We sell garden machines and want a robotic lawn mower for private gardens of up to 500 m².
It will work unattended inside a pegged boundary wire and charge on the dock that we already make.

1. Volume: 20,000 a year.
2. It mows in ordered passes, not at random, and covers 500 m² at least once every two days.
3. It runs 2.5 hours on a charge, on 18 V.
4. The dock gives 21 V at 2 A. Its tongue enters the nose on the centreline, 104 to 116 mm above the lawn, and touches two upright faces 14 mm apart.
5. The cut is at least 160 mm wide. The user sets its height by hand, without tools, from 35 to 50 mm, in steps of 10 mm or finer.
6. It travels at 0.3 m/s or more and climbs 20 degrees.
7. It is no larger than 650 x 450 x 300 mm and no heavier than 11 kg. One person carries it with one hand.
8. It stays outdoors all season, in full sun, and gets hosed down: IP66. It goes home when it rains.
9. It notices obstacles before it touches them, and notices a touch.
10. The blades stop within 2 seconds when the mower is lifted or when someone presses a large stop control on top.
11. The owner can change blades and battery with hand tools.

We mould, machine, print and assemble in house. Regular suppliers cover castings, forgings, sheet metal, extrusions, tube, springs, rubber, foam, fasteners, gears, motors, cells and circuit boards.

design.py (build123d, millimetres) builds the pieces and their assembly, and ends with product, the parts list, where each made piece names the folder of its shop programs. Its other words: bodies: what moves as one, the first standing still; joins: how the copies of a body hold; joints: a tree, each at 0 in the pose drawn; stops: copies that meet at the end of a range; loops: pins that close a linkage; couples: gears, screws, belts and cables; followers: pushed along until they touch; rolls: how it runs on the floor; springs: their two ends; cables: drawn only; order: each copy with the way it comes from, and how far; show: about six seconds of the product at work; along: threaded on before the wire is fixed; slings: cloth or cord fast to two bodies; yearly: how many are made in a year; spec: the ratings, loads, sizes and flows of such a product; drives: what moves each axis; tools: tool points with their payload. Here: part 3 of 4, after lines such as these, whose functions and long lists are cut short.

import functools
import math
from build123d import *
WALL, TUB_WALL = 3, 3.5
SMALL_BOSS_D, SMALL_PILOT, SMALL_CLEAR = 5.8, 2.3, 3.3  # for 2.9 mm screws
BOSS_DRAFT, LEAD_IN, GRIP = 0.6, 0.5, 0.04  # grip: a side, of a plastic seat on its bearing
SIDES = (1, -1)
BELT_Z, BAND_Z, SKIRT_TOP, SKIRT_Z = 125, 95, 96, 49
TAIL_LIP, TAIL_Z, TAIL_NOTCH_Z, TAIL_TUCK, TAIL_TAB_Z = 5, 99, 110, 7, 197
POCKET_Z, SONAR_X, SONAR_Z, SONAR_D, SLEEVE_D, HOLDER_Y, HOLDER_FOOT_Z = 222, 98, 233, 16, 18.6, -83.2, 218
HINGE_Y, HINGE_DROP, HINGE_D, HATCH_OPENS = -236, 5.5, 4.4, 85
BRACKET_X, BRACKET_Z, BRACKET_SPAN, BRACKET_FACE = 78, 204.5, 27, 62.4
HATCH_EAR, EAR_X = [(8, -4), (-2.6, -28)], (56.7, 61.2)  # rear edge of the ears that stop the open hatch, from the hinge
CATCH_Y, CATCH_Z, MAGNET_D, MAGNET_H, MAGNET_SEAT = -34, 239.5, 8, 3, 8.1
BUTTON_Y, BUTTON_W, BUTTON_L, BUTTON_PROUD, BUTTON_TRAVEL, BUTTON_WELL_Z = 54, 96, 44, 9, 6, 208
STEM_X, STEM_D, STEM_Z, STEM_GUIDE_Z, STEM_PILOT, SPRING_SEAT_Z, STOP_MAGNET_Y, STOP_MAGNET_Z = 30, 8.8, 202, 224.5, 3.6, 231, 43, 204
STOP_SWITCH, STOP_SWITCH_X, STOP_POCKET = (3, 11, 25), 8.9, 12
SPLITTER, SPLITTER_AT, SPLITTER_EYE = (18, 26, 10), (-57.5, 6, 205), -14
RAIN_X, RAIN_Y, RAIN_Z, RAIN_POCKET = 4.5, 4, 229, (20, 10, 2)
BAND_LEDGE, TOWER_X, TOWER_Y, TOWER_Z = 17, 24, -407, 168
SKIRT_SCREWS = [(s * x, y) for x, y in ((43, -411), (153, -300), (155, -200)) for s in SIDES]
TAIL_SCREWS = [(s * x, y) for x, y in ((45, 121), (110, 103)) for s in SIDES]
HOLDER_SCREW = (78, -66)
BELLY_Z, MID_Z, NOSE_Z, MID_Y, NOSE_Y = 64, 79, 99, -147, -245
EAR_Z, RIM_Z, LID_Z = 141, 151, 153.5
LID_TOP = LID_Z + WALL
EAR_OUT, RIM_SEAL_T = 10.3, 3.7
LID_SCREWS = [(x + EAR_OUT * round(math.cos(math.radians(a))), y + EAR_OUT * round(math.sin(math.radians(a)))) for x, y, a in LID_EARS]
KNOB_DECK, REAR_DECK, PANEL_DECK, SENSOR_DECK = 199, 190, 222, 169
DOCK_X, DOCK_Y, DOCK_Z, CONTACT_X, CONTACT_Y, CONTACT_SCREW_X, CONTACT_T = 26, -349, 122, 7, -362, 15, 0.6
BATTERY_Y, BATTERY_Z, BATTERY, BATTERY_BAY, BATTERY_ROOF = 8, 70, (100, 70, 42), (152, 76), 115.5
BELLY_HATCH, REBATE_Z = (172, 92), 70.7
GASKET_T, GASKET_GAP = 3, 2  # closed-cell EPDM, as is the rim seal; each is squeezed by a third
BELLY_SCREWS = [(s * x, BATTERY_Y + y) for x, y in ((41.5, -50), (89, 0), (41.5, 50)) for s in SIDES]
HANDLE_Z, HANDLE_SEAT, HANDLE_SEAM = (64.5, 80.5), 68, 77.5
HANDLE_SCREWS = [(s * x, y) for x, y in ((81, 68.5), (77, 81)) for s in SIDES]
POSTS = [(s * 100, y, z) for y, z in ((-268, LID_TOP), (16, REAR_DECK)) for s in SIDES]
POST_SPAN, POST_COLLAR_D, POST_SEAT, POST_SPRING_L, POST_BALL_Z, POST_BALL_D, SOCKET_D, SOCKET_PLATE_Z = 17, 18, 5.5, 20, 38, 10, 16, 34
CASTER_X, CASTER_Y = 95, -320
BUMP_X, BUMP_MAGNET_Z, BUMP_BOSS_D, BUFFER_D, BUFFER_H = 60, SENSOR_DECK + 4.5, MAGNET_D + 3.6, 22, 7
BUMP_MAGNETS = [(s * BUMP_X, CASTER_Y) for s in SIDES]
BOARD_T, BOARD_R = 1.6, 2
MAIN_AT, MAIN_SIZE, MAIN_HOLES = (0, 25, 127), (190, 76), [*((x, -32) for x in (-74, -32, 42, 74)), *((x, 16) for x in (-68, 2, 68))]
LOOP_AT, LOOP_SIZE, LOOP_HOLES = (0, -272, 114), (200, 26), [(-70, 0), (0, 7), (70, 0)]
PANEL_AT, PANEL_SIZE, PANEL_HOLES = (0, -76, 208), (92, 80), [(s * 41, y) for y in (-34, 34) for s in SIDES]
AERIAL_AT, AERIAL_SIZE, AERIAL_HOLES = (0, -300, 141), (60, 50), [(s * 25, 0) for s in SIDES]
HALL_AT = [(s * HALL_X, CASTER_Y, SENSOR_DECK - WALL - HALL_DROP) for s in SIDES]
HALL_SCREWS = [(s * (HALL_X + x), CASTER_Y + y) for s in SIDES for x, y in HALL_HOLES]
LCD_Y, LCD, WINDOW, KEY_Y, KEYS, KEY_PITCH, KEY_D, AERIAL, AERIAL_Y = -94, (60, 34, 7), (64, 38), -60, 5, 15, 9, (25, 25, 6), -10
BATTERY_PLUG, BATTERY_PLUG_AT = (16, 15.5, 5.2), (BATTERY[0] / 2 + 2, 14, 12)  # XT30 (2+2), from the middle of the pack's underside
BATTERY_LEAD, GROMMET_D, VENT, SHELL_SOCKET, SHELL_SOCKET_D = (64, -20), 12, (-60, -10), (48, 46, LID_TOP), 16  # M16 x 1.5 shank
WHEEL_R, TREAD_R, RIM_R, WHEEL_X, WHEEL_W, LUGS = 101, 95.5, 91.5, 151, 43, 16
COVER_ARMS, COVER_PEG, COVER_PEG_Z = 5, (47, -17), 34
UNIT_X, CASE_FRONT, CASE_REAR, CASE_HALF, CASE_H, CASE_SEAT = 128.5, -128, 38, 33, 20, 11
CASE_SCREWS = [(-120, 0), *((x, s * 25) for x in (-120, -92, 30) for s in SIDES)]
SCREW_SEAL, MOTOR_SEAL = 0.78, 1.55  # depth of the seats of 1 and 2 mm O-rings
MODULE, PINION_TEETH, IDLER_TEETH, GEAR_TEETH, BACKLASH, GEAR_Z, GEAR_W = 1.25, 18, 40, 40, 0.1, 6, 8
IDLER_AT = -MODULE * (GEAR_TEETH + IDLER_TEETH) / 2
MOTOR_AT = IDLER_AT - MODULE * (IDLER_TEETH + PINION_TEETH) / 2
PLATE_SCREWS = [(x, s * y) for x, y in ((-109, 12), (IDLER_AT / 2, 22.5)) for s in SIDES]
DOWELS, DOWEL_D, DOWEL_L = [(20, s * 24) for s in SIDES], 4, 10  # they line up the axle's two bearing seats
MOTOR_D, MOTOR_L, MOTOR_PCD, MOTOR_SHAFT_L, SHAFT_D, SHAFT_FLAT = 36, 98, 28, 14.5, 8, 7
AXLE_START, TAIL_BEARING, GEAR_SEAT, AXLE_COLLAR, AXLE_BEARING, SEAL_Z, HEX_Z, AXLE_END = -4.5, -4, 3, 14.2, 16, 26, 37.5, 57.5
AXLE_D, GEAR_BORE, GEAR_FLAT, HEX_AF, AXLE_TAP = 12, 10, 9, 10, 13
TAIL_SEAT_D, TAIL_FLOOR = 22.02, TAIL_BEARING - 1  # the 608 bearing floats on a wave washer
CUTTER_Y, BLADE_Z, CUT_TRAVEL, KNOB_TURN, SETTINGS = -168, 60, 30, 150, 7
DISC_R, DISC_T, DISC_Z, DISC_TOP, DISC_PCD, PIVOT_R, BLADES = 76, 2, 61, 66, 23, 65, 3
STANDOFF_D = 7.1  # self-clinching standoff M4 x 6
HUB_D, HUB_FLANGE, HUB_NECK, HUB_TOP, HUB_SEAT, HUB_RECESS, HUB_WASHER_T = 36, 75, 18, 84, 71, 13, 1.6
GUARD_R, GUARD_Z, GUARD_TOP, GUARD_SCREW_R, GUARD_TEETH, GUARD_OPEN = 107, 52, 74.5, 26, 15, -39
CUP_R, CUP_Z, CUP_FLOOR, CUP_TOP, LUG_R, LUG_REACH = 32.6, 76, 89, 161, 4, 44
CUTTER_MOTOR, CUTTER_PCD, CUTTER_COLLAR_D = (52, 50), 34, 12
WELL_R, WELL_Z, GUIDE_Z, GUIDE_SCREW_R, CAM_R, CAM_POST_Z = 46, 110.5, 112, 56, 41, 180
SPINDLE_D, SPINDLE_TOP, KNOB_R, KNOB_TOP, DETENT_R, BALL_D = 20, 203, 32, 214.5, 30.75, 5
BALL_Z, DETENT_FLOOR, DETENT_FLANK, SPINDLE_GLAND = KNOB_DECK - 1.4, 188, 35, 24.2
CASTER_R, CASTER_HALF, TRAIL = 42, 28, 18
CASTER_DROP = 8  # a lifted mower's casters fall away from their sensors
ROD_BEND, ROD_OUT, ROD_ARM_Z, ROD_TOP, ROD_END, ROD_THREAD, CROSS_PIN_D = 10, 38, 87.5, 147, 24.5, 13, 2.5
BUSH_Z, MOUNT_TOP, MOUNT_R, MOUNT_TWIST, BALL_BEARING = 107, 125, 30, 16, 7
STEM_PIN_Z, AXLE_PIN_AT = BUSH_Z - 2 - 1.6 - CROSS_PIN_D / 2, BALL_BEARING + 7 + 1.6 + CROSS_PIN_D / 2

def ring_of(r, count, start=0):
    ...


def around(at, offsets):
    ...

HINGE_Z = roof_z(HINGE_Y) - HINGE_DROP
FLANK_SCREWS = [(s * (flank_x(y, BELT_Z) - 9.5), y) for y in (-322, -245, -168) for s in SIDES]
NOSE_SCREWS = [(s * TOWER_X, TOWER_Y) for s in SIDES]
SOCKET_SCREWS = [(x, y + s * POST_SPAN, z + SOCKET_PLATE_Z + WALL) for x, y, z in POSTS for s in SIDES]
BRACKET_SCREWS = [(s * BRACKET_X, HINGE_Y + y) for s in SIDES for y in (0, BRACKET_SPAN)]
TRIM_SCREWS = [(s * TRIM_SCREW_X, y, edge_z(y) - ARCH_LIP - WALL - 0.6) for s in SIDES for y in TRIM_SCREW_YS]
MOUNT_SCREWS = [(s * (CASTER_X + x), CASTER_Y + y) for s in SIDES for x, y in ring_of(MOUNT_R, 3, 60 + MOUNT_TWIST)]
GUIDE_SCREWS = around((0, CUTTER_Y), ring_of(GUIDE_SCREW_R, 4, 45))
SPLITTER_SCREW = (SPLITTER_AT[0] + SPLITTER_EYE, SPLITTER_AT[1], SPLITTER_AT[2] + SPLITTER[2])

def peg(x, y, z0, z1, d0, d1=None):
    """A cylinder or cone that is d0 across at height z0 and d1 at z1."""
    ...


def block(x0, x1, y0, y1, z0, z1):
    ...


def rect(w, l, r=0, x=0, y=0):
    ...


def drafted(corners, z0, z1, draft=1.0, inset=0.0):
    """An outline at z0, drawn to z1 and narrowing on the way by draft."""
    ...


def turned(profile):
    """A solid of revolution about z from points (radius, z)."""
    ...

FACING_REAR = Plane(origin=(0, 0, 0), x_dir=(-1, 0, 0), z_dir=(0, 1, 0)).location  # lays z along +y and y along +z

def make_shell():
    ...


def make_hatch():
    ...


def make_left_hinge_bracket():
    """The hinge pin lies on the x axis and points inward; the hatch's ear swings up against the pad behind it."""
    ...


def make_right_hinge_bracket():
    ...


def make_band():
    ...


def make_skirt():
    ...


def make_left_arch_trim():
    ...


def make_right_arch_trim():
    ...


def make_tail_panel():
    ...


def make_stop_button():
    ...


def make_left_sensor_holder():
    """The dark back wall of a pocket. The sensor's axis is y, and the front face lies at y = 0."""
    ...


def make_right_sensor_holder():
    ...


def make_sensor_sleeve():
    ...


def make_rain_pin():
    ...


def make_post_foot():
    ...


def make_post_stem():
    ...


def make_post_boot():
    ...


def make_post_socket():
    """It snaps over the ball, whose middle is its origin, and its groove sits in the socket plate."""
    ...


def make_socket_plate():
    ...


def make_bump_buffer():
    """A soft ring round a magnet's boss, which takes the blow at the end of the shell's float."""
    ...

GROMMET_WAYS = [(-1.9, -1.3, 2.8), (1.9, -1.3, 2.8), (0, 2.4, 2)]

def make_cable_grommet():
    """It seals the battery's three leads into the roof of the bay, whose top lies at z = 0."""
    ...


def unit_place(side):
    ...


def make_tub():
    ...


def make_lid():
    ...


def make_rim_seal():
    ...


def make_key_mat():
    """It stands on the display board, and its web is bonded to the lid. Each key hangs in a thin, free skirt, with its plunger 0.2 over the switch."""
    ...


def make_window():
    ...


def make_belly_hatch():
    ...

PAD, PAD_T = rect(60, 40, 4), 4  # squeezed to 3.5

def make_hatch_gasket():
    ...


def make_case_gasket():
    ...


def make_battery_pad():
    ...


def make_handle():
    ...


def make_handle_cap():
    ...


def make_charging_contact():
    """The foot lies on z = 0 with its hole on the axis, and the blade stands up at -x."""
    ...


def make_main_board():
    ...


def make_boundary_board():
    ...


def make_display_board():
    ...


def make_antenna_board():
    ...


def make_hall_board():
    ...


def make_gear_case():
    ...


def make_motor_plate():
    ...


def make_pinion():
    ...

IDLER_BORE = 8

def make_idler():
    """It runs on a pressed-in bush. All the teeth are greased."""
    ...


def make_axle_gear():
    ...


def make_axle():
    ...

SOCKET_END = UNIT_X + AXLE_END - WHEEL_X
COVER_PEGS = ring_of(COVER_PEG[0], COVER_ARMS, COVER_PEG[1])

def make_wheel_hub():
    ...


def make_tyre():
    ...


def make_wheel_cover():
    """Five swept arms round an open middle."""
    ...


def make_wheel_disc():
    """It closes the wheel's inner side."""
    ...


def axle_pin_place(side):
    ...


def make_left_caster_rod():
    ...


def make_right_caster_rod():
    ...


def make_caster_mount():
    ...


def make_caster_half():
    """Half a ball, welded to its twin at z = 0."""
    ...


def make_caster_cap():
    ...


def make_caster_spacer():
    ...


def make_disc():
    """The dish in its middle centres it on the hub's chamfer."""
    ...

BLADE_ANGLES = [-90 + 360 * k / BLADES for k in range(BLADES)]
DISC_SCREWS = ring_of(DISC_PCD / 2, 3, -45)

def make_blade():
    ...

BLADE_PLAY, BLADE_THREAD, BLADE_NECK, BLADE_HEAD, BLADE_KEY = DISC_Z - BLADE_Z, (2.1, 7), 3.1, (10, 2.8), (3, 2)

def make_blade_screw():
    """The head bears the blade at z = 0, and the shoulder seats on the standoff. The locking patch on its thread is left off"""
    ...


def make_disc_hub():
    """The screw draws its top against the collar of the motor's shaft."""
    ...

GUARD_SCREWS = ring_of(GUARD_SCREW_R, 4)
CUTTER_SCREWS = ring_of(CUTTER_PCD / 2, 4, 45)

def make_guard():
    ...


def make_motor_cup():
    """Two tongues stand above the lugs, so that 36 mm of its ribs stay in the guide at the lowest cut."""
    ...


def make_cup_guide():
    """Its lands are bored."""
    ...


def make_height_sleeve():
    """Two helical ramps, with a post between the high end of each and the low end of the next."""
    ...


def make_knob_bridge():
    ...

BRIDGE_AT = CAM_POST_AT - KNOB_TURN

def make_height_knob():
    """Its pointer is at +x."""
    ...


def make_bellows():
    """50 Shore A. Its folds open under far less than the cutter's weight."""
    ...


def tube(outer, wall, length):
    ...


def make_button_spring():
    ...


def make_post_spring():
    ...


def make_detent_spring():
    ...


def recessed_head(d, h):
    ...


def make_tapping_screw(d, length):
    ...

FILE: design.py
def make_machine_screw(d, length, head):
    with BuildPart() as screw:
        add(recessed_head(*head))
        add(turned([(0, -length), (0.39 * d, -length), (d / 2, 0.12 * d - length), (d / 2, 0), (0, 0)]))
    return screw.part


def make_ring(bore, outside, height):
    return tube(outside, (outside - bore) / 2, height)


def make_nut(d, across, height, collar=0.0):
    with BuildPart() as nut:
        with BuildSketch():
            RegularPolygon(across / 2, 6, major_radius=False)
        extrude(amount=height)
        if collar:
            add(peg(0, 0, height, height + collar, across - 0.8, across - 2.6))
        add(peg(0, 0, 0, height + collar, d), mode=Mode.SUBTRACT)
    return nut.part


def make_inner_ring(bore, outside, width):
    r = bore / 2
    return make_revolved([(r + 0.4, 0), (outside / 2, 0), (outside / 2, width), (r + 0.4, width), (r, width - 0.4), (r, 0.4)])


def make_outer_ring(inner, outside, width):
    """With its balls and seals."""
    seal = outside / 2 - 1.8
    with BuildPart() as ring:
        add(turned([(inner / 2 + 0.05, 0.3), (seal, 0.3), (seal, 0), (outside / 2, 0), (outside / 2, width), (seal, width), (seal, width - 0.3), (inner / 2 + 0.05, width - 0.3)]))
    return ring.part


def make_revolved(profile):
    with BuildPart() as piece:
        add(turned(profile))
    return piece.part


def make_rod(d, z0, z1):
    return make_revolved([(0, z0), (d / 2 - 0.2, z0), (d / 2, z0 + 0.2), (d / 2, z1 - 0.2), (d / 2 - 0.2, z1), (0, z1)])


def make_box(size, r):
    with BuildPart() as piece:
        add(drafted(rect(*size[:2], r), 0, size[2], 0))
    return piece.part


def make_battery():
    with BuildPart() as battery:
        add(make_box(BATTERY, 6))
        add(Pos(*BATTERY_PLUG_AT) * make_box((BATTERY_PLUG[0], BATTERY_PLUG[1] - 0.04, BATTERY_PLUG[2]), 0.5), mode=Mode.SUBTRACT)
    return battery.part


def make_lcd():
    """It stands on its pin header and a rail."""
    with BuildPart() as lcd:
        add(drafted(rect(*LCD[:2], 1), 2.5, LCD[2], 0))
        add([drafted(rect(LCD[0] - 4, 2.5, 0, 0, s * (LCD[1] / 2 - 2.5)), 0, 2.5, 0) for s in SIDES])
    return lcd.part


def make_wheel_motor():
    with BuildPart() as motor:
        add(turned([(SHAFT_D / 2 + 0.1, 2.5), (11, 2.5), (11, 0), (MOTOR_D / 2, 0), (MOTOR_D / 2, -39), (MOTOR_D / 2 - 0.5, -39.5), (MOTOR_D / 2 - 0.1, -40), (MOTOR_D / 2 - 0.1, 12 - MOTOR_L),
                    (MOTOR_D / 2 - 1.5, 12 - MOTOR_L), (MOTOR_D / 2 - 1.5, -MOTOR_L), (0, -MOTOR_L), (0, -7), (SHAFT_D / 2 + 0.1, -7)]))
        add(block(2, 8, -8, 8, -MOTOR_L - 4, -MOTOR_L))  # eight-way socket
        add([peg(x, y, -7, 0, 3) for x, y in ring_of(MOTOR_PCD / 2, 4, 45)], mode=Mode.SUBTRACT)
    return motor.part


def make_flatted_shaft(length, flat_from, tapped=0, collar=SHAFT_D):
    with BuildPart() as shaft:
        add([peg(0, 0, -7, flat_from, collar), peg(0, 0, flat_from, length, SHAFT_D)])
        add(block(SHAFT_FLAT - SHAFT_D / 2, 5, -5, 5, flat_from, length), mode=Mode.SUBTRACT)
        if tapped:
            add(peg(0, 0, length - tapped, length, 4), mode=Mode.SUBTRACT)
    return shaft.part


def make_cutter_motor():
    r, length = CUTTER_MOTOR[0] / 2, CUTTER_MOTOR[1]
    with BuildPart() as motor:
        add(turned([(CUTTER_COLLAR_D / 2 + 0.1, 2), (11, 2), (11, 0), (r, 0), (r, -8), (r - 0.6, -8), (r - 0.6, 8 - length), (r, 8 - length), (r, 1.5 - length), (r - 1.5, -length), (0, -length), (0, -7), (CUTTER_COLLAR_D / 2 + 0.1, -7)]))
        add([peg(x, y, -8, 0, 4) for x, y in CUTTER_SCREWS], mode=Mode.SUBTRACT)
    return motor.part


def make_ring_terminal():
    with BuildPart() as terminal:
        add([peg(0, 0, 0, 0.8, 6), block(-1.8, 1.8, 0, 7, 0, 0.8), Pos(0, 0, 1.9) * FACING_REAR * peg(0, 0, 6, 14, 3.6)])
        add(peg(0, 0, 0, 1, 3.2), mode=Mode.SUBTRACT)
    return terminal.part


SONAR_L = 37
SHELL_THREAD, SHELL_SHANK, SHELL_LEAD = (3.5, 13.5), 11, (30, 21)  # M12 x 1, IEC 61076-2-101


def make_sonar():
    """The transducer, and behind it the can of its potted electronics."""
    return make_revolved([(0, -1.5), (SONAR_D / 2, -1.5), (SONAR_D / 2, 12.5), (11.5, 12.5), (11.5, SONAR_L - 3), (4, SONAR_L - 3), (4, SONAR_L), (0, SONAR_L)])


def make_shell_socket():
    (low, high), r = SHELL_THREAD, SHELL_SOCKET_D / 2
    return make_revolved([(0, -SHELL_SHANK), (r, -SHELL_SHANK), (r, 0), (r + 2, 0), (r + 2, low), (6, low), (6, high), (0, high)])


def make_shell_plug():
    (low, high), (reach, z) = SHELL_THREAD, SHELL_LEAD
    with BuildPart() as elbow:
        add([peg(0, 0, low + 1, z + 6, 15), Pos(0, 0, z) * FACING_REAR * peg(0, 0, 0, reach, 11, 9)])
        add(peg(0, 0, low, high, 12), mode=Mode.SUBTRACT)
    return elbow.part

def make_splitter():
    with BuildPart() as splitter:
        add([make_box(SPLITTER, 3), drafted(rect(14, 8, 3.5, SPLITTER_EYE + 3), SPLITTER[2] - 2.5, SPLITTER[2], 0)])
        add(peg(SPLITTER_EYE, 0, 0, SPLITTER[2], SMALL_CLEAR), mode=Mode.SUBTRACT)
    return splitter.part


SPRING_PIN_D = 2.5  # nominal diameter: that of the drilled hole
SPRING_PIN_L = 16  # length
SPRING_PIN_WALL = 0.5  # wall thickness
SPRING_PIN_CHAMFER = 0.5  # length of the tapered ends
SPRING_PIN_SLOT = 0.3  # slot width, fitted


def make_spring_pin_pin():
    with BuildPart() as pin:
        with Locations((0, 0, -SPRING_PIN_L / 2)):
            Cylinder(SPRING_PIN_D / 2, SPRING_PIN_L)
            chamfer(pin.edges().filter_by(GeomType.CIRCLE), SPRING_PIN_CHAMFER, 0.5 * SPRING_PIN_WALL)
            Cylinder(SPRING_PIN_D / 2 - SPRING_PIN_WALL, SPRING_PIN_L, mode=Mode.SUBTRACT)
        with Locations((0, -SPRING_PIN_D / 2, -SPRING_PIN_L / 2)):
            Box(SPRING_PIN_SLOT, SPRING_PIN_D, SPRING_PIN_L, mode=Mode.SUBTRACT)
    return pin.part


def make_ball(d):
    with BuildPart() as ball:
        Sphere(d / 2)
    return ball.part


def make_o_ring(bore, cord):
    with BuildPart() as ring:
        Torus((bore + cord) / 2, cord / 2)
    return ring.part


def down(x, y, z):
    return Location((x, y, z))


def up(x, y, z):
    return Location((x, y, z), (180, 0, 0))


def wheel_place(side):
    return unit_place(side) * Pos(0, 0, WHEEL_X - UNIT_X) * Rot(0, 0, 180)


def ball_place(side):
    return Plane(origin=(side * CASTER_X, CASTER_Y + TRAIL, CASTER_R), x_dir=(0, 1, 0), z_dir=(side, 0, 0)).location


CUTTER = Location((0, CUTTER_Y, 0))
CUTTER_SHAFT_L = CUP_FLOOR - HUB_SEAT - 1
RAIN_TERMINAL_Z = RAIN_Z - 20.5
FLIPS = (Location(), Rot(180, 0, 0))
BLADE_PLACES = [CUTTER * Rot(0, 0, a) * Pos(PIVOT_R, 0, BLADE_Z) for a in BLADE_ANGLES]

if __name__ == "__main__":
    screw, short_screw, button_screw, handle_screw = make_tapping_screw(3.5, 13), make_tapping_screw(2.9, 9.5), make_tapping_screw(4.2, 13), make_tapping_screw(4.2, 25)
    m3_screw, m4_screw, m5_screw, disc_screw = make_machine_screw(3, 8, (5.6, 2.4)), make_machine_screw(4, 8, (8, 3.1)), make_machine_screw(5, 16, (9.5, 3.7)), make_machine_screw(4, 10, (7.6, 2.2))
    inner_608, outer_608, inner_6001, outer_6001 = make_inner_ring(8, 12.5, 7), make_outer_ring(12.5, 22, 7), make_inner_ring(12, 17.1, 8), make_outer_ring(17.1, 28, 8)
    lock_nut, m8_washer, cross_pin, magnet = make_nut(8, 13, 6.8, 2.4), make_ring(8.4, 16, 1.6), make_spring_pin_pin(), make_rod(MAGNET_D, 0, MAGNET_H)
    bush = make_revolved([(4.02, 2), (8, 2), (8, 0), (6, 0), (6, -5.6), (5.6, -6), (4.02, -6)])
    lip_seal = make_revolved([(7, 0), (11, 0), (11, 7), (9.8, 7), (9.8, 1.4), (8, 1.4), (7.6, 5.5), (6.5, 5.5), (6, 4.4)])
    standoff = make_ring(4, STANDOFF_D, 6)  # its flush hexagon head is left off
    sonar, stop_switch, buffer, hinge_ring = make_sonar(), make_box(STOP_SWITCH, 0), make_bump_buffer(), make_o_ring(4, 1.5)
    rain_terminal = make_revolved([(0, 0), (2.3, 0), (2.3, 12), (1.48, 12), (1.48, 4.5), (0, 4.5)])
    low_m3_screw, plate_dowel, bearing_spring = make_machine_screw(3, 8, (5.7, 1.65)), make_rod(DOWEL_D, 0, DOWEL_L), make_ring(15.9, 21.5, TAIL_BEARING - TAIL_FLOOR)
    screw_seal, wave_washer, idler_bush = make_o_ring(3.5, 1), make_ring(3.2, 7, 0.5), make_ring(6.05, IDLER_BORE + 0.02, GEAR_W)
    sleeve, rain_pin = make_sensor_sleeve(), make_rain_pin()
    foot, post_spring, stem, boot, socket, socket_plate = make_post_foot(), make_post_spring(), make_post_stem(), make_post_boot(), make_post_socket(), make_socket_plate()
    button_spring, stem_washer, contact, terminal, m3_nut, pad = make_button_spring(), make_ring(4.3, 12, 1), make_charging_contact(), make_ring_terminal(), make_nut(3, 5.5, 2.4), make_battery_pad()
    case, plate, gasket, pinion, idler, gear, axle = make_gear_case(), make_motor_plate(), make_case_gasket(), make_pinion(), make_idler(), make_axle_gear(), make_axle()
    motor, motor_shaft, dowel, hall_board = make_wheel_motor(), make_flatted_shaft(MOTOR_SHAFT_L, GEAR_Z + LEAD_IN), make_rod(6, 0, 18), make_hall_board()
    hub, tyre, cover, wheel_disc, m5_washer = make_wheel_hub(), make_tyre(), make_wheel_cover(), make_wheel_disc(), make_ring(5.3, 10, 1)
    mount, half, cap, spacer, blade, blade_screw = make_caster_mount(), make_caster_half(), make_caster_cap(), make_caster_spacer(), make_blade(), make_blade_screw()
    assembly = Compound(children=[
        Location() * make_tub(),  # Tub-1
        Location() * make_lid(),  # Lid-1
        Location((0, 0, LID_Z - RIM_SEAL_T)) * make_rim_seal(),  # Rim seal-1
        *[down(x, y, LID_TOP) * screw for x, y in LID_SCREWS],  # Lid screw
        Location() * make_belly_hatch(),  # Belly hatch-1
        Location((0, BATTERY_Y, REBATE_Z - GASKET_GAP)) * make_hatch_gasket(),  # Hatch gasket-1
        *[up(x, y, BELLY_Z + 3.2) * screw for x, y in BELLY_SCREWS],  # Belly screw
        Location((0, BATTERY_Y, BATTERY_Z)) * make_battery(),  # Battery-1
        Location((0, BATTERY_Y, BATTERY_Z)) * Pos(*BATTERY_PLUG_AT) * make_box(BATTERY_PLUG, 0.5),  # Battery plug-1
        *[down(0, BATTERY_Y, z) * pad for z in (BATTERY_ROOF - PAD_T, BELLY_Z + 2.5)],  # Battery pad
        Location() * make_handle(),  # Handle-1
        Location() * make_handle_cap(),  # Handle cap-1
        *[up(x, y, HANDLE_SEAT) * handle_screw for x, y in HANDLE_SCREWS],  # Handle screw
        *[up(s * CONTACT_SCREW_X, CONTACT_Y, DOCK_Z) * Rot(0, 0, 90 - 90 * s) * contact for s in SIDES],  # Charging contact
        *[up(s * CONTACT_SCREW_X, CONTACT_Y, DOCK_Z - CONTACT_T) * m3_screw for s in SIDES],  # Contact screw
        *[down(s * CONTACT_SCREW_X, CONTACT_Y, DOCK_Z + TUB_WALL) * terminal for s in SIDES],  # Ring terminal
        *[down(s * CONTACT_SCREW_X, CONTACT_Y, DOCK_Z + TUB_WALL + 0.8) * wave_washer for s in SIDES],  # Contact washer
        *[down(s * CONTACT_SCREW_X, CONTACT_Y, DOCK_Z + TUB_WALL + 1.3) * m3_nut for s in SIDES],  # Contact nut
        Location((*BATTERY_LEAD, BATTERY_ROOF + TUB_WALL)) * make_cable_grommet(),  # Cable grommet-1
        Location(SHELL_SOCKET) * make_shell_socket(),  # Shell socket-1
        Location(SHELL_SOCKET) * up(0, 0, -WALL) * make_nut(SHELL_SOCKET_D, 19, 3),  # Shell socket nut-1
        Location(SHELL_SOCKET) * make_shell_plug(),  # Shell plug-1
        Location((*VENT, REAR_DECK)) * make_rod(12, 0, 0.6),  # Breather vent-1
        Location(MAIN_AT) * make_main_board(),  # Main board-1
        *[down(x, y, MAIN_AT[2] + BOARD_T) * short_screw for x, y in around(MAIN_AT, MAIN_HOLES)],  # Main board screw
        Location(LOOP_AT) * make_boundary_board(),  # Boundary board-1
        *[down(x, y, LOOP_AT[2] + BOARD_T) * short_screw for x, y in around(LOOP_AT, LOOP_HOLES)],  # Boundary board screw
        Location(PANEL_AT) * make_display_board(),  # Display board-1
        Location((0, LCD_Y, PANEL_AT[2] + BOARD_T)) * make_lcd(),  # LCD-1
        Location((0, KEY_Y, PANEL_AT[2] + BOARD_T)) * make_key_mat(),  # Key mat-1
        Location((0, LCD_Y, PANEL_DECK - 1.05)) * make_window(),  # Window-1
        Location(AERIAL_AT) * make_antenna_board(),  # Antenna board-1
        Location((0, AERIAL_AT[1] + AERIAL_Y, AERIAL_AT[2] + BOARD_T)) * make_box(AERIAL, 2),  # Patch antenna-1
        *[down(*at) * Rot(0, 0, 90 - 90 * s) * hall_board for s, at in zip(SIDES, HALL_AT)],  # Hall board
        *[up(x, y, at[2]) * short_screw for at, spots in ((PANEL_AT, around(PANEL_AT, PANEL_HOLES)), (AERIAL_AT, around(AERIAL_AT, AERIAL_HOLES)), (HALL_AT[0], HALL_SCREWS)) for x, y in spots],  # Lid board screw
        *[down(*at) * foot for at in POSTS],  # Post foot
        *[down(x, y + s * POST_SPAN, z + WALL) * short_screw for x, y, z in POSTS for s in SIDES],  # Foot screw
        *[down(x, y, z + POST_SEAT) * post_spring for x, y, z in POSTS],  # Post spring
        *[down(*at) * stem for at in POSTS],  # Post stem
        *[down(*at) * boot for at in POSTS],  # Post boot

        Location() * make_shell(),  # Shell-1
        Location() * make_hatch(),  # Hatch-1
        Location((0, HINGE_Y, HINGE_Z)) * make_left_hinge_bracket(),  # Left hinge bracket-1
        Location((0, HINGE_Y, HINGE_Z)) * make_right_hinge_bracket(),  # Right hinge bracket-1
        *[up(x, y, BRACKET_Z - WALL) * short_screw for x, y in BRACKET_SCREWS],  # Bracket screw
        *[down(s * (EAR_X[1] + BRACKET_FACE) / 2, HINGE_Y, HINGE_Z) * Rot(0, 90, 0) * hinge_ring for s in SIDES],  # Hinge O-ring
        *[down(0, CATCH_Y, z) * magnet for z in (CATCH_Z - MAGNET_H, CATCH_Z + 0.2)],  # Catch magnet
        *[down(*at) * magnet for at in (*((x, y, BUMP_MAGNET_Z) for x, y in BUMP_MAGNETS), (0, STOP_MAGNET_Y, STOP_MAGNET_Z))],  # Sensor magnet
        *[down(x, y, BUMP_MAGNET_Z) * buffer for x, y in BUMP_MAGNETS],  # Bump buffer
        Location() * make_band(),  # Band-1
        *[up(x, y, z - WALL) * screw for spots, z in ((FLANK_SCREWS, BELT_Z), (NOSE_SCREWS, TOWER_Z)) for x, y in spots],  # Band screw
        Location() * make_skirt(),  # Skirt-1
        *[up(x, y, SKIRT_TOP) * screw for x, y in SKIRT_SCREWS],  # Skirt screw
        Location() * make_left_arch_trim(),  # Left arch trim-1
        Location() * make_right_arch_trim(),  # Right arch trim-1
        *[up(*at) * short_screw for at in TRIM_SCREWS],  # Trim screw
        Location() * make_tail_panel(),  # Tail panel-1
        *[up(x, y, TAIL_TAB_Z - 2.4) * screw for x, y in TAIL_SCREWS],  # Tail screw
        Location() * make_stop_button(),  # Stop button-1
        *[down(s * STEM_X, BUTTON_Y, BUTTON_WELL_Z) * button_spring for s in SIDES],  # Button spring
        *[up(s * STEM_X, BUTTON_Y, STEM_Z) * stem_washer for s in SIDES],  # Button washer
        *[up(s * STEM_X, BUTTON_Y, STEM_Z - 1) * button_screw for s in SIDES],  # Button screw
        *[up(s * STOP_SWITCH_X, STOP_MAGNET_Y, BUTTON_WELL_Z - WALL) * stop_switch for s in SIDES],  # Stop switch
        Location(SPLITTER_AT) * make_splitter(),  # Cable splitter-1
        up(*SPLITTER_SCREW) * Pos(0, 0, 2.5) * short_screw,  # Splitter screw-1
        Location((SONAR_X, HOLDER_Y, SONAR_Z)) * make_left_sensor_holder(),  # Left sensor holder-1
        Location((-SONAR_X, HOLDER_Y, SONAR_Z)) * make_right_sensor_holder(),  # Right sensor holder-1
        *[up(s * HOLDER_SCREW[0], HOLDER_SCREW[1], HOLDER_FOOT_Z - 2.25) * short_screw for s in SIDES],  # Holder screw
        *[down(s * SONAR_X, HOLDER_Y, SONAR_Z) * FACING_REAR * sleeve for s in SIDES],  # Sensor sleeve
        *[down(s * SONAR_X, HOLDER_Y, SONAR_Z) * FACING_REAR * sonar for s in SIDES],  # Ultrasonic head
        *[down(s * RAIN_X, RAIN_Y, RAIN_Z) * rain_pin for s in SIDES],  # Rain pin
        *[down(s * RAIN_X, RAIN_Y, RAIN_TERMINAL_Z) * rain_terminal for s in SIDES],  # Rain terminal
        *[down(x, y, z + SOCKET_PLATE_Z) * socket_plate for x, y, z in POSTS],  # Socket plate
        *[down(x, y, z + POST_BALL_Z) * socket for x, y, z in POSTS],  # Post socket
        *[up(x, y, z - WALL) * short_screw for x, y, z in SOCKET_SCREWS],  # Socket screw

        *[unit_place(s) * case for s in SIDES],  # Gear case
        *[unit_place(s) * Pos(0, 0, -GASKET_T) * gasket for s in SIDES],  # Case gasket
        *[unit_place(s) * down(x, y, CASE_SEAT + WALL) * screw for s in SIDES for x, y in CASE_SCREWS],  # Case screw
        *[unit_place(s) * down(x, y, CASE_SEAT + WALL - SCREW_SEAL / 2) * screw_seal for s in SIDES for x, y in CASE_SCREWS],  # Case screw O-ring
        *[unit_place(s) * plate for s in SIDES],  # Motor plate
        *[unit_place(s) * down(x, y, 0) * plate_dowel for s in SIDES for x, y in DOWELS],  # Plate dowel
        *[unit_place(s) * down(0, 0, TAIL_FLOOR) * bearing_spring for s in SIDES],  # Bearing wave washer
        *[unit_place(s) * up(x, y, 0) * short_screw for s in SIDES for x, y in PLATE_SCREWS],  # Plate screw
        *[unit_place(s) * Pos(MOTOR_AT, 0, 0) * motor for s in SIDES],  # Wheel motor
        *[unit_place(s) * Pos(MOTOR_AT, 0, 0) * motor_shaft for s in SIDES],  # Wheel motor shaft
        *[unit_place(s) * down(MOTOR_AT + x, y, WALL) * low_m3_screw for s in SIDES for x, y in ring_of(MOTOR_PCD / 2, 4, 45)],  # Wheel motor screw
        *[unit_place(s) * Pos(MOTOR_AT, 0, GEAR_Z) * pinion for s in SIDES],  # Pinion
        *[unit_place(s) * Pos(IDLER_AT, 0, GEAR_Z) * Rot(0, 0, 180 / IDLER_TEETH) * idler for s in SIDES],  # Idler
        *[unit_place(s) * Pos(IDLER_AT, 0, GEAR_Z) * idler_bush for s in SIDES],  # Idler bush
        *[unit_place(s) * Pos(IDLER_AT, 0, 0) * dowel for s in SIDES],  # Idler pin
        *[unit_place(s) * Pos(0, 0, GEAR_Z) * gear for s in SIDES],  # Axle gear
        *[unit_place(s) * axle for s in SIDES],  # Axle
        *[unit_place(s) * Pos(0, 0, TAIL_BEARING) * outer_608 for s in SIDES],  # Tail bearing outer
        *[unit_place(s) * Pos(0, 0, TAIL_BEARING) * inner_608 for s in SIDES],  # Tail bearing inner
        *[unit_place(s) * Pos(0, 0, AXLE_BEARING) * outer_6001 for s in SIDES],  # Wheel bearing outer
        *[unit_place(s) * Pos(0, 0, AXLE_BEARING) * inner_6001 for s in SIDES],  # Wheel bearing inner
        *[unit_place(s) * up(0, 0, SEAL_Z + 7) * lip_seal for s in SIDES],  # Axle seal
        *[wheel_place(s) * hub for s in SIDES],  # Wheel hub
        *[wheel_place(s) * tyre for s in SIDES],  # Tyre
        *[wheel_place(s) * cover for s in SIDES],  # Wheel cover
        *[wheel_place(s) * wheel_disc for s in SIDES],  # Wheel disc
        *[wheel_place(s) * up(x, y, COVER_PEG_Z - 2.2) * short_screw for s in SIDES for x, y in COVER_PEGS],  # Cover screw
        *[wheel_place(s) * down(0, 0, SOCKET_END + WALL) * m5_washer for s in SIDES],  # Wheel washer
        *[wheel_place(s) * down(0, 0, SOCKET_END + WALL + 1) * m5_screw for s in SIDES],  # Wheel screw

        *[down(s * CASTER_X, CASTER_Y, 0) * Rot(0, 0, 90 - 90 * s + s * MOUNT_TWIST) * mount for s in SIDES],  # Caster mount
        *[up(x, y, NOSE_Z - WALL) * screw for x, y in MOUNT_SCREWS],  # Mount screw
        *[way(s * CASTER_X, CASTER_Y, z) * bush for s in SIDES for way, z in ((up, BUSH_Z), (down, MOUNT_TOP))],  # Stem bush
        Location((CASTER_X, CASTER_Y, 0)) * make_left_caster_rod(),  # Left caster rod-1
        Location((-CASTER_X, CASTER_Y, 0)) * make_right_caster_rod(),  # Right caster rod-1
        *[down(s * CASTER_X, CASTER_Y, STEM_PIN_Z) * Rot(0, 90, 0) * Pos(0, 0, SPRING_PIN_L / 2) * cross_pin for s in SIDES],  # Stem pin
        *[up(s * CASTER_X, CASTER_Y, BUSH_Z - 2) * m8_washer for s in SIDES],  # Stem washer
        *[down(s * CASTER_X, CASTER_Y, MOUNT_TOP + 2 + CASTER_DROP) * lock_nut for s in SIDES],  # Stem nut
        *[down(s * CASTER_X, CASTER_Y, ROD_TOP) * magnet for s in SIDES],  # Lift magnet
        *[down(s * CASTER_X, CASTER_Y, 0) * axle_pin_place(s) * Pos(0, 0, SPRING_PIN_L / 2) * cross_pin for s in SIDES],  # Ball pin
        *[ball_place(s) * up(0, 0, -BALL_BEARING - 7) * m8_washer for s in SIDES],  # Ball washer
        *[ball_place(s) * down(0, 0, BALL_BEARING + 7) * lock_nut for s in SIDES],  # Ball nut
        *[ball_place(s) * flip * half for s in SIDES for flip in FLIPS],  # Caster half
        *[ball_place(s) * flip * Pos(0, 0, BALL_BEARING) * outer_608 for s in SIDES for flip in FLIPS],  # Ball bearing outer
        *[ball_place(s) * flip * Pos(0, 0, BALL_BEARING) * inner_608 for s in SIDES for flip in FLIPS],  # Ball bearing inner
        *[ball_place(s) * spacer for s in SIDES],  # Caster spacer
        *[ball_place(s) * Pos(0, 0, CASTER_HALF) * cap for s in SIDES],  # Caster cap

        CUTTER * make_bellows(),  # Bellows-1
        CUTTER * make_cup_guide(),  # Cup guide-1
        *[down(x, y, GUIDE_Z + WALL) * screw for x, y in GUIDE_SCREWS],  # Guide screw
        CUTTER * Rot(0, 0, -KNOB_TURN) * make_height_sleeve(),  # Height sleeve-1
        CUTTER * Rot(0, 0, BRIDGE_AT) * make_knob_bridge(),  # Knob bridge-1
        CUTTER * Rot(0, 0, BRIDGE_AT) * make_height_knob(),  # Height knob-1
        CUTTER * down(0, 0, KNOB_TOP) * screw,  # Knob screw-1
        CUTTER * down(0, 0, KNOB_DECK - 1.5) * make_o_ring(SPINDLE_D - 1, 2.5),  # Spindle O-ring-1
        CUTTER * down(0, DETENT_R, DETENT_FLOOR) * make_detent_spring(),  # Detent spring-1
        CUTTER * down(0, DETENT_R, BALL_Z) * make_ball(BALL_D),  # Detent ball-1
        CUTTER * make_motor_cup(),  # Motor cup-1
        CUTTER * down(0, 0, CUP_FLOOR - MOTOR_SEAL / 2) * make_o_ring(42, 2),  # Motor O-ring-1
        CUTTER * up(0, 0, CUP_FLOOR) * make_cutter_motor(),  # Cutter motor-1
        CUTTER * up(0, 0, CUP_FLOOR) * make_flatted_shaft(CUTTER_SHAFT_L, CUP_FLOOR - HUB_TOP, 10, CUTTER_COLLAR_D),  # Cutter motor shaft-1
        *[CUTTER * up(x, y, CUP_FLOOR - WALL) * m4_screw for x, y in CUTTER_SCREWS],  # Cutter motor screw
        CUTTER * make_guard(),  # Guard-1
        *[CUTTER * up(x, y, GUARD_TOP - 2.5) * screw for x, y in GUARD_SCREWS],  # Guard screw
        CUTTER * make_disc_hub(),  # Disc hub-1
        CUTTER * up(0, 0, HUB_SEAT) * make_ring(4.3, 12, HUB_WASHER_T),  # Hub washer-1
        CUTTER * up(0, 0, HUB_SEAT - HUB_WASHER_T) * make_machine_screw(4, 10, (8, 3.1)),  # Hub screw-1
        CUTTER * Pos(0, 0, DISC_Z) * make_disc(),  # Disc-1
        *[CUTTER * up(x, y, DISC_TOP - DISC_T) * disc_screw for x, y in DISC_SCREWS],  # Disc screw
        *[place * Pos(0, 0, BLADE_PLAY) * standoff for place in BLADE_PLACES],  # Blade standoff
        *[place * blade for place in BLADE_PLACES],  # Blade
        *[place * blade_screw for place in BLADE_PLACES],  # Blade screw
    ])


# ---- The product

def copies(name, count, first=1):
    return [f"{name}-{k}" for k in range(first, first + count)]


def share(name, each, k):
    """The copies of a piece that belong to the k-th of several like units."""
    return copies(name, each, (k - 1) * each + 1)


def of(k, *names):
    return [f"{name}-{k}" for name in names]


def put(names, way, travel):
    return {"put": [names] if isinstance(names, str) else names, "from": list(way), "travel": travel}


def tapped(d, pitch, spots, z0, z1, male=False):
    return [{"male": male, "d": d, "pitch": pitch, "from": [x, y, z0], "to": [x, y, z1]} for x, y in spots]


ABOVE, BELOW, BEHIND = (0, 0, 1), (0, 0, -1), (0, 1, 0)
UNITS = [(1, 1, "left"), (2, -1, "right")]
POST_NUMBERS = range(1, len(POSTS) + 1)
GREY, DARK, BLACK, CHASSIS = "#8b8b93 metallic paint", "#34373c plastic", "#17181a plastic", "#3c3d41 plastic"
MADE = {
    "Shell": ("ASA", GREY), "Hatch": ("ASA", GREY), "Tail panel": ("ASA", GREY), "Band": ("ASA", DARK), "Skirt": ("PP", BLACK),
    "Left arch trim": ("ASA", DARK), "Right arch trim": ("ASA", DARK), "Stop button": ("PC-ABS", "#e0281e plastic"), "Left hinge bracket": ("PA6-GF30", BLACK), "Right hinge bracket": ("PA6-GF30", BLACK),
    "Left sensor holder": ("ASA", DARK), "Right sensor holder": ("ASA", DARK), "Sensor sleeve": ("silicone", "black rubber"), "Rain pin": ("stainless steel 304", "stainless steel"),
    "Post foot": ("PA6-GF30", BLACK), "Post spring": ("stainless steel 304", "stainless steel"), "Post stem": ("PA6-GF30", BLACK), "Post boot": ("rubber EPDM", "black rubber"),
    "Post socket": ("rubber EPDM", "black rubber"), "Socket plate": ("PA6-GF30", BLACK), "Cable grommet": ("rubber EPDM", "black rubber"), "Bump buffer": ("rubber EPDM", "black rubber"), "Button spring": ("stainless steel 304", "stainless steel"),
    "Tub": ("PC-ABS", CHASSIS), "Lid": ("PC-ABS", CHASSIS), "Belly hatch": ("PC-ABS", CHASSIS), "Handle": ("PP-GF30", CHASSIS), "Handle cap": ("PP-GF30", CHASSIS), "Rim seal": ("foam", "dark grey foam"),
    "Hatch gasket": ("foam", "black foam"), "Case gasket": ("foam", "black foam"), "Battery pad": ("foam", "dark grey foam"),
    "Key mat": ("rubber EPDM", "light grey rubber"), "Window": ("PC", "clear"), "Charging contact": ("phosphor bronze", "nickel"),
    **{name: ("FR4", "green plastic") for name in ("Main board", "Boundary board", "Display board", "Antenna board", "Hall board")},
    "Gear case": ("PA6-GF30", CHASSIS), "Motor plate": ("PA6-GF30", BLACK), "Pinion": ("alloy steel 42CrMo4", "blackened steel"), "Idler": ("steel C45", "blackened steel"),
    "Axle gear": ("steel C45", "blackened steel"), "Axle": ("stainless steel 303", "stainless steel"), "Wheel hub": ("PP-GF30", "#2a2b2e plastic"), "Tyre": ("TPE", "#2c2c30 rubber"),
    "Wheel cover": ("ASA", "#b9bcc4 metallic paint"), "Wheel disc": ("PP", "#2a2b2e plastic"),
    "Caster mount": ("PA6-GF30", CHASSIS), "Left caster rod": ("mild steel S235", "zinc steel"), "Right caster rod": ("mild steel S235", "zinc steel"),
    "Caster half": ("PP", "#2a2b2e plastic"), "Caster cap": ("rubber EPDM", "#2a2b2e rubber"), "Caster spacer": ("aluminium 6061-T6", "aluminium"),
    "Bellows": ("rubber EPDM", "black rubber"), "Cup guide": ("PA6-GF30", BLACK), "Height sleeve": ("acetal (POM)", "white plastic"), "Knob bridge": ("PA6-GF30", BLACK),
    "Height knob": ("ASA", "#e0281e plastic"), "Detent spring": ("stainless steel 304", "stainless steel"), "Motor cup": ("PA6-GF30", BLACK), "Guard": ("PP-GF30", "#2a2b2e plastic"),
    "Disc hub": ("aluminium 6061-T6", "aluminium"), "Disc": ("aluminium 5052-H32", "aluminium"), "Blade": ("stainless steel 420", "stainless steel"), "Blade screw": ("bolt steel 23MnB4", "zinc steel"),
}
STANDARD = {
    "TAPPING 3.5x13": ("Lid screw", "Belly screw", "Band screw", "Skirt screw", "Tail screw", "Case screw", "Mount screw", "Guide screw", "Guard screw", "Knob screw"),
    "TAPPING 2.9x9.5": ("Main board screw", "Boundary board screw", "Lid board screw", "Bracket screw", "Trim screw", "Holder screw", "Socket screw", "Plate screw", "Cover screw", "Foot screw", "Splitter screw"),
    "TAPPING 4.2x25": ("Handle screw",), "TAPPING 4.2x13": ("Button screw",), "ISO7045 M3x8": ("Contact screw",), "ISO7380 M3x8 with locking patch": ("Wheel motor screw",),
    "ISO7045 M4x8 with locking patch": ("Cutter motor screw",), "ISO7045 M4x10 with locking patch": ("Hub screw",), "ISO2338 4x10": ("Plate dowel",), "ORING 4x1.5": ("Hinge O-ring",),
    "ISO7045 M5x16 with locking patch": ("Wheel screw",), "ISO7380 M4x10 with locking patch": ("Disc screw",), "ISO4032 M3": ("Contact nut",), "ISO7040 M8": ("Stem nut", "Ball nut"), "ISO7089 M8": ("Stem washer", "Ball washer"),
    "ISO7089 M5": ("Wheel washer",), "ISO2338 6x18": ("Idler pin",), "STANDOFF M4x6": ("Blade standoff",), "MAGNET 8x3": ("Catch magnet", "Sensor magnet", "Lift magnet"),
    "ORING 19x2.5": ("Spindle O-ring",), "ORING 42x2": ("Motor O-ring",), "ORING 3.5x1": ("Case screw O-ring",), "DIN137 M3": ("Contact washer",), "BALL 5": ("Detent ball",),
}
WHEEL_MOTOR = "brushless planetary gear motor 36 mm, 18 V 1.2 A, 80 rpm, 1.5 N m, with Hall sensors"
DISC_MOTOR = "brushless motor 52 mm, 18 V 4.4 A, 60 W at the shaft, 3100 rpm, with Hall sensors, sealed bearings and a shaft stepped from 12 to 8"

BOUGHT = {
    "Wheel motor": (WHEEL_MOTOR, "steel", "steel", 460), "Wheel motor shaft": (WHEEL_MOTOR, "steel C45", "steel", 10),
    "Cutter motor": (DISC_MOTOR, "steel", "steel", 510), "Cutter motor shaft": (DISC_MOTOR, "steel C45", "steel", 14),
    "Battery": ("lithium-ion battery pack 5S2P, 18 V 4 Ah, with protection board, thermistor, fuse and XT30 (2+2) socket", "lithium-ion cells in shrink film", "blue plastic", 550),
    "Idler bush": ("wrapped composite bush 6 x 8 x 8, steel with PTFE lining", "steel", "tin", 1.3),
    "Battery plug": ("XT30 (2+2) plug, 15 A, with two signal pins", "PA6", "yellow plastic", 2),
    "Stop switch": ("potted unipolar Hall switch 25 x 11 x 3, IP67, 5 V, open collector, on above 12 mT and off below 9 mT, element 3 mm from its tip", "PA6", "black plastic", 2),
    "Shell socket": ("panel connector M12, 8-way, IP67, with M16 shank, O-ring and leads", "brass", "nickel", 16), "Shell socket nut": ("lock nut M16 x 1.5", "brass", "nickel", 3),
    "Shell plug": ("angled cable connector M12, 8-way, IP67, overmoulded", "TPU", "black plastic", 14), "Cable splitter": ("overmoulded cable splitter, eight cores to six leads, IP67", "TPU", "black plastic", 6),
    "Rain terminal": ("insulated crimp receptacle for a 3 mm pin", "brass", "tin", 0.5), "Bearing wave washer": ("wave washer for a 608 bearing, 21.5 x 15.9 x 0.25, 2 high when free, 25 N at 1", "spring steel", "oiled spring steel", 0.3),
    "Ultrasonic head": ("sealed ultrasonic ranging unit 40 kHz, 16 mm face, with potted driver, transformer and echo amplifier, 5 V, one wire for trigger and echo", "PBT", "black plastic", 18), "LCD": ("graphic LCD module 128 x 64, I2C, 3.3 V", "glass", "#6f8478 plastic", 22),
    "Patch antenna": ("GNSS ceramic patch antenna 25 x 25", "ceramic", "#c9b79a plastic", 12), "Ring terminal": ("ring terminal 1 mm2, M3", "copper", "tin", 0.6),
    "Breather vent": ("self-adhesive breather vent 12 mm, IP67, membrane on a polyester ring", "PET", "white plastic", 0.1), "Axle seal": ("rotary shaft seal 12 x 22 x 7, type A, nbr", "rubber", "black rubber", 4.1),
    "Stem bush": ("flanged sintered bush 8 x 12 x 8, flange 16 x 2", "sintered bronze SINT-A50, oil-soaked", "bronze", 4.48),
    "Button washer": ("large or penny washer ISO7093 M4, 12 x 1, zinc steel", "steel", "zinc steel", 0.77), "Hub washer": ("heavy washer DIN 7349 M4, 12 x 1.6, 200 HV, zinc steel", "steel", "zinc steel", 1.2),
    **{f"{name} bearing {ring}": (f"sealed ball bearing {size}", "bearing steel 100Cr6", "steel", grams * share) for ring, share in (("inner", 0.3), ("outer", 0.7))
       for name, size, grams in (("Tail", "608-2RS, 8 x 22 x 7", 12), ("Ball", "608-2RS, 8 x 22 x 7", 12), ("Wheel", "6001-2RS, 12 x 28 x 8", 21))},
    **{name: ("slotted spring pin ISO 8752 2.5 x 16, heavy duty, 4.38 kN", "spring steel", "oiled spring steel", 0.368) for name in ("Stem pin", "Ball pin")},
}
PIECES = {name: {"folder": name.lower().replace(" ", "_"), "material": material, "finish": finish} for name, (material, finish) in MADE.items()}
PIECES |= {name: {"bought": size} for size, names in STANDARD.items() for name in names}
PIECES |= {name: {"bought": what, "material": material, "finish": finish, "grams": grams} for name, (what, material, finish, grams) in BOUGHT.items()}
PIECES["Wheel motor"]["threads"] = tapped(3, 0.5, ring_of(MOTOR_PCD / 2, 4, 45), 0, -7)
PIECES["Cutter motor"]["threads"] = tapped(4, 0.7, CUTTER_SCREWS, 0, -8)
PIECES["Cutter motor shaft"]["threads"] = tapped(4, 0.7, [(0, 0)], CUTTER_SHAFT_L, CUTTER_SHAFT_L - 10)
PIECES["Axle"]["threads"] = tapped(5, 0.8, [(0, 0)], AXLE_END, AXLE_END - AXLE_TAP)
PIECES["Disc hub"]["threads"] = tapped(4, 0.7, DISC_SCREWS, DISC_TOP, HUB_FLANGE)
PIECES["Blade screw"]["threads"] = tapped(4, 0.7, [(0, 0)], *BLADE_THREAD, male=True)
PIECES["Shell socket"]["threads"] = tapped(SHELL_SOCKET_D, 1.5, [(0, 0)], 0, -SHELL_SHANK, male=True) + tapped(12, 1, [(0, 0)], *SHELL_THREAD, male=True)
PIECES["Shell socket nut"]["threads"] = tapped(SHELL_SOCKET_D, 1.5, [(0, 0)], 0, 3)
PIECES["Shell plug"]["threads"] = tapped(12, 1, [(0, 0)], SHELL_THREAD[0] + 1, SHELL_THREAD[1])
PIECES["Stem pin"]["flexible"] = PIECES["Ball pin"]["flexible"] = True

# Sockets on the main board, from its middle
MAIN_PLUGS = {"battery": (58, -31), "thermistor": (86, -28), "charge": (87, -16), "left wheel": (24.25, -32), "cutter": (-20, -31.5), "cutter sensors": (-5, -32), "right wheel": (-49.75, -32),
              "left sensors": (80, 31), "right sensors": (-80, 31), "boundary": (-86, -19), "antenna": (-85, 2), "display": (-50, 31), "shell": (20, 31)}
LOOP_PLUG, PANEL_PLUG, AERIAL_PLUG, HALL_PLUG = (-35, 4), (-22, 33), (-17, 20), (-26, 0)


def plug(name, aside=0):
    return ["frame", [MAIN_AT[0] + MAIN_PLUGS[name][0] + aside, MAIN_AT[1] + MAIN_PLUGS[name][1], MAIN_AT[2] + BOARD_T + 1], BELOW]


def cable(d, colour, *points):
    return {"d": d, "finish": f"{colour} rubber", "through": [p if isinstance(p[0], str) else ["frame", *p] for p in points]}


def battery_lead(way, colour, aside, *points):
    """From the pack's plug, through the grommet."""
    x, y = BATTERY_LEAD[0] + way[0], BATTERY_LEAD[1] + way[1]
    start = (BATTERY_PLUG_AT[0] + BATTERY_PLUG[0] / 2, BATTERY_Y + BATTERY_PLUG_AT[1] + aside, BATTERY_Z + BATTERY_PLUG_AT[2] + BATTERY_PLUG[2] / 2)
    return cable(way[2], colour, (start, (1, 0, 0)), ((69 + aside * 0.6, 6, 86), (0, -1, 0.1)), ((x, y, BATTERY_ROOF - 5), ABOVE), ((x, y, 136), ABOVE), *points)


def shell_lead(end, *points):
    """From a sensor in the shell to the splitter; end is the point on the splitter, from the middle of its underside, and the way in."""
    return cable(2.4, "black", *(["shell", *p] for p in (*points, ([a + b for a, b in zip(SPLITTER_AT, end[0])], end[1]))))


# Rails. Battery, 18 V (21 V charged), fused at 15 A; 7.2 A rated and 11.9 A peak in all. It feeds two switches:
# the main switch, which the keypad's POWER key closes and the controller holds, so that nothing draws current when the mower is off;
# and the motor switch, which is closed only while the stop latch is set. START sets that latch; STOP, an open stop lead or a lost magnet clears it.
# Behind the main switch: the three gate drivers; 5 V, 1 A for the motors' Hall sensors, ultrasonic heads, stop switches, display and antenna boards; 3.3 V, 0.3 A for controller, logic, Hall and boundary boards.
# Dock, 21 V 2 A: charging contacts, "charge" socket, surge clamp, charge switch, shunt, battery. The controller charges between 0 and 45 C ("thermistor"), and ends at 0.2 A.
# The dock also feeds the 5 V and 3.3 V rails through a diode of its own, so the controller starts and charges even a battery whose protection has cut it off.
# Motors: a gate driver, six MOSFETs and a shunt each; the driver limits the current and the controller reads it.
# Wheels 1.2 A rated and 2.5 A peak, one cable each with the Hall leads. Cutter 4.4 A rated and 6.5 A peak, "cutter" and "cutter sensors".
# Brakes: the cleared latch sets every driver's brake pin, and the drivers, which keep their supply, short the windings. The disc stops in under 1 s.
# Stop button: its magnet and both stop switches ride on the shell. At rest the magnet holds each switch on; pressed, it passes them, and they drop out within half of the travel.
# Bump: two linear sensors on each Hall board, ahead of and behind the magnet, so their difference tells a front from a rear blow; both fall when the shell is raised.
# Lift: a Hall switch over each caster's stem opens as it drops. Both open: logic brakes the cutter. One open, or a raised tail (tilt, and no load on the wheels): the controller does.
# Ultrasonic heads, rain pins and stop switches: one harness with one sealed plug on the lid, then "shell". Its loop in the tail lets the shell rise 150 mm with the plug in.
# The lid's leads have loops for the same rise, the wheel motors' so that a drive unit draws out, and the cutter's coil in the cup, for its 30 mm of travel.
# Each sheathed cable has all the cores of its socket, the return among them, and is drawn as one strand without its plug
CABLES = [
    *[battery_lead(way, colour, aside, ((60 + s * 2.2, -13.5, 155), (-0.4, 0.9, 0)), plug("battery", s * 2.5)) for way, s, colour, aside in zip(GROMMET_WAYS, (-1, 1), ("red", "black"), (0, 5))],
    battery_lead(GROMMET_WAYS[2], "white", -5, ((76, -12, 148), (0.8, 0.6, 0)), plug("thermistor")),
    *[cable(4.5, "black", ((s * (UNIT_X - MOTOR_L - 4), MOTOR_AT + 5, WHEEL_R), (-s, 0, 0)), ((s * 7, -88, 118), (0, -0.4, 0.9)), ((s * 30, -104, 134), (s, 0, 0)),
            ((s * 56, -80, 135), BEHIND), ((s * 44, -34, 152), (-s * 0.3, 0.9, 0.2)), plug(f"{side} wheel")) for _, s, side in UNITS],
    *[cable(d, colour, ["cutter", (x, CUTTER_Y - 14, CUP_FLOOR + CUTTER_MOTOR[1]), ABOVE], ["cutter", (-20, CUTTER_Y, z - 13), (0, 0.95, 0.3)], ((2, CUTTER_Y + 19, z - 3), (0.95, 0, 0.3)),
            ((CAM_R - 6, CUTTER_Y, z), (1, 0, 0)), ((CAM_R + 6, CUTTER_Y, z), (1, 0, 0)), ((64, CUTTER_Y + 20, z), BEHIND), ((56, -95, z - 2), (-0.4, 0.9, 0)),
            ((MAIN_PLUGS[to][0] + 8, -26, z - 3), (-0.5, 0.85, -0.1)), plug(to)) for d, colour, x, z, to in ((4.5, "black", 2, 167, "cutter"), (3, "grey", 10, 173, "cutter sensors"))],
    *[cable(2, colour, ((s * CONTACT_SCREW_X, CONTACT_Y + 14, DOCK_Z + TUB_WALL + 1.9), BEHIND), ((72 + s * 1.2, -230, 130), (0.2, 1, 0)), ((90 + s * 1.2, -60, 138), BEHIND), ((91 + s * 1.2, -4, 146), BEHIND), plug("charge")) for s, colour in ((1, "red"), (-1, "black"))],
    cable(2.5, "white", ((LOOP_PLUG[0], LOOP_AT[1] + LOOP_PLUG[1], LOOP_AT[2] + BOARD_T + 1), ABOVE), ((-55, -245, 134), (-0.6, 0.8, 0)), ((-80, -150, 134), BEHIND), ((-85, -6, 146), BEHIND), plug("boundary")),
    cable(2.5, "white", ((AERIAL_PLUG[0], AERIAL_AT[1] + AERIAL_PLUG[1], AERIAL_AT[2] + BOARD_T + 2), BEHIND), ((-30, -256, 143), (-0.8, 0.6, 0)), ((-92, -215, 142), BEHIND), ((-68, -165, 143), BEHIND),
          ((-94, -115, 143), BEHIND), ((-70, -70, 146), BEHIND), ((-95, -25, 150), BEHIND), ((-88, 12, 152), (0.2, 1, 0)), plug("antenna")),
    *[cable(2.5, "white", ((x + s * HALL_PLUG[0], y, z - 1), BELOW), ((s * 55, -298, 135), (s * 0.5, 0.85, 0)), ((s * 108, -250, 134), BEHIND), ((s * 90, -190, 124), BEHIND), ((s * 110, -130, 140), BEHIND),
            ((s * 100, -75, 168), BEHIND), ((s * 110, -20, 145), BEHIND), ((s * 98, 30, 152), (-s * 0.5, 0.85, 0)), plug(f"{side} sensors")) for (x, y, z), (_, s, side) in zip(HALL_AT, UNITS)],
    cable(3, "white", ((PANEL_PLUG[0], PANEL_AT[1] + PANEL_PLUG[1], PANEL_AT[2] - 1), BELOW), ((-26, -65, 176), (-0.2, -1, 0)), ((-55, -92, 174), (-1, 0, 0)), ((-82, -60, 172), BEHIND),
          ((-58, 2, 156), (0.2, 0.9, -0.4)), ((-50, 40, 146), BEHIND), plug("display")),
    cable(3, "white", ((*SHELL_SOCKET[:2], LID_TOP - SHELL_SHANK), BELOW), ((47, 33, 135), (0, -1, 0)), ((44, 2, 160), (0, -0.8, 0.6)), ((30, -22, 171), (-1, 0, 0)), ((15, 2, 158), (0, 0.9, -0.4)), ((19, 40, 146), BEHIND), plug("shell")),
    cable(5.5, "black", ((SHELL_SOCKET[0], SHELL_SOCKET[1] + SHELL_LEAD[0], LID_TOP + SHELL_LEAD[1]), BEHIND), ((46, 104, 150), BELOW), ((0, 104, 116), (-1, 0, 0)), ((-54, 102, 160), ABOVE),
          ["shell", (SPLITTER_AT[0], 72, 193), (0, -1, 0)], ["shell", (SPLITTER_AT[0], 42, 198), (0, -1, 0.3)], ["shell", (SPLITTER_AT[0], SPLITTER_AT[1] + SPLITTER[1] / 2, SPLITTER_AT[2] + 4), (0, -1, 0)]),
    shell_lead(((4, -SPLITTER[1] / 2, 5), BEHIND), ((SONAR_X, HOLDER_Y + SONAR_L, SONAR_Z), BEHIND), ((80, -20, 218), (-1, 0.1, -0.3)), ((-25, -19, 210), (-1, 0, 0))),
    shell_lead(((-4, -SPLITTER[1] / 2, 5), BEHIND), ((-SONAR_X, HOLDER_Y + SONAR_L, SONAR_Z), BEHIND), ((-82, -26, 220), (0.9, 0.2, -0.4))),
    *[shell_lead(((SPLITTER[0] / 2, -6 - 2 * s, 4), (-1, 0, 0)), ((s * RAIN_X, RAIN_Y, RAIN_TERMINAL_Z), BELOW), ((s * RAIN_X - 11, -1 - 2 * s, 198), (-1, -0.2, 0))) for s in SIDES],
    *[shell_lead(((SPLITTER[0] / 2, 6 - 2 * s, 4), (-1, 0, 0)), ((s * STOP_SWITCH_X, STOP_MAGNET_Y, BUTTON_WELL_Z - WALL - STOP_SWITCH[2]), BELOW), ((-12 + s * 7, 37 - s * 2, 167), (-1, -0.2, 0)),
                 ((-26 + s * 2, 34, 186), (0, -0.1, 1)), ((-27 + s * 2, 22, 206), (-0.2, -1, 0.3))) for s in SIDES],
]

BODIES = {
    "frame": ["Tub-1"],
    "shell": [*of(1, "Shell", "Band", "Skirt", "Left arch trim", "Right arch trim", "Tail panel", "Left sensor holder", "Right sensor holder", "Left hinge bracket", "Right hinge bracket", "Catch magnet",
                  "Cable splitter", "Splitter screw"),
              *(c for name, count in (("Bracket screw", 4), ("Sensor magnet", 2), ("Band screw", 8), ("Skirt screw", 6), ("Trim screw", 6), ("Tail screw", 4), ("Button spring", 2), ("Holder screw", 2),
                                      ("Sensor sleeve", 2), ("Ultrasonic head", 2), ("Rain pin", 2), ("Post socket", 4), ("Socket plate", 4), ("Socket screw", 8),
                                      ("Rain terminal", 2), ("Stop switch", 2), ("Bump buffer", 2), ("Hinge O-ring", 2)) for c in copies(name, count))],
    **{f"post {k}": [f"Post stem-{k}"] for k in POST_NUMBERS},
    "hatch": ["Hatch-1", "Catch magnet-2"],
    "button": ["Stop button-1", "Sensor magnet-3", *copies("Button washer", 2), *copies("Button screw", 2)],
    "knob": of(1, "Height sleeve", "Knob bridge", "Height knob", "Knob screw"),
    "detent": ["Detent ball-1"],
    "cutter": [*of(1, "Motor cup", "Motor O-ring", "Cutter motor", "Guard"), *copies("Cutter motor screw", 4), *copies("Guard screw", 4)],
    "disc": [*of(1, "Cutter motor shaft", "Disc hub", "Hub washer", "Hub screw", "Disc"), *copies("Disc screw", 3), *copies("Blade standoff", BLADES), *copies("Blade screw", BLADES)],
    **{f"blade {k}": [f"Blade-{k}"] for k in range(1, BLADES + 1)},
}
POST_BALLS = [[x, y, z + POST_BALL_Z] for x, y, z in POSTS]
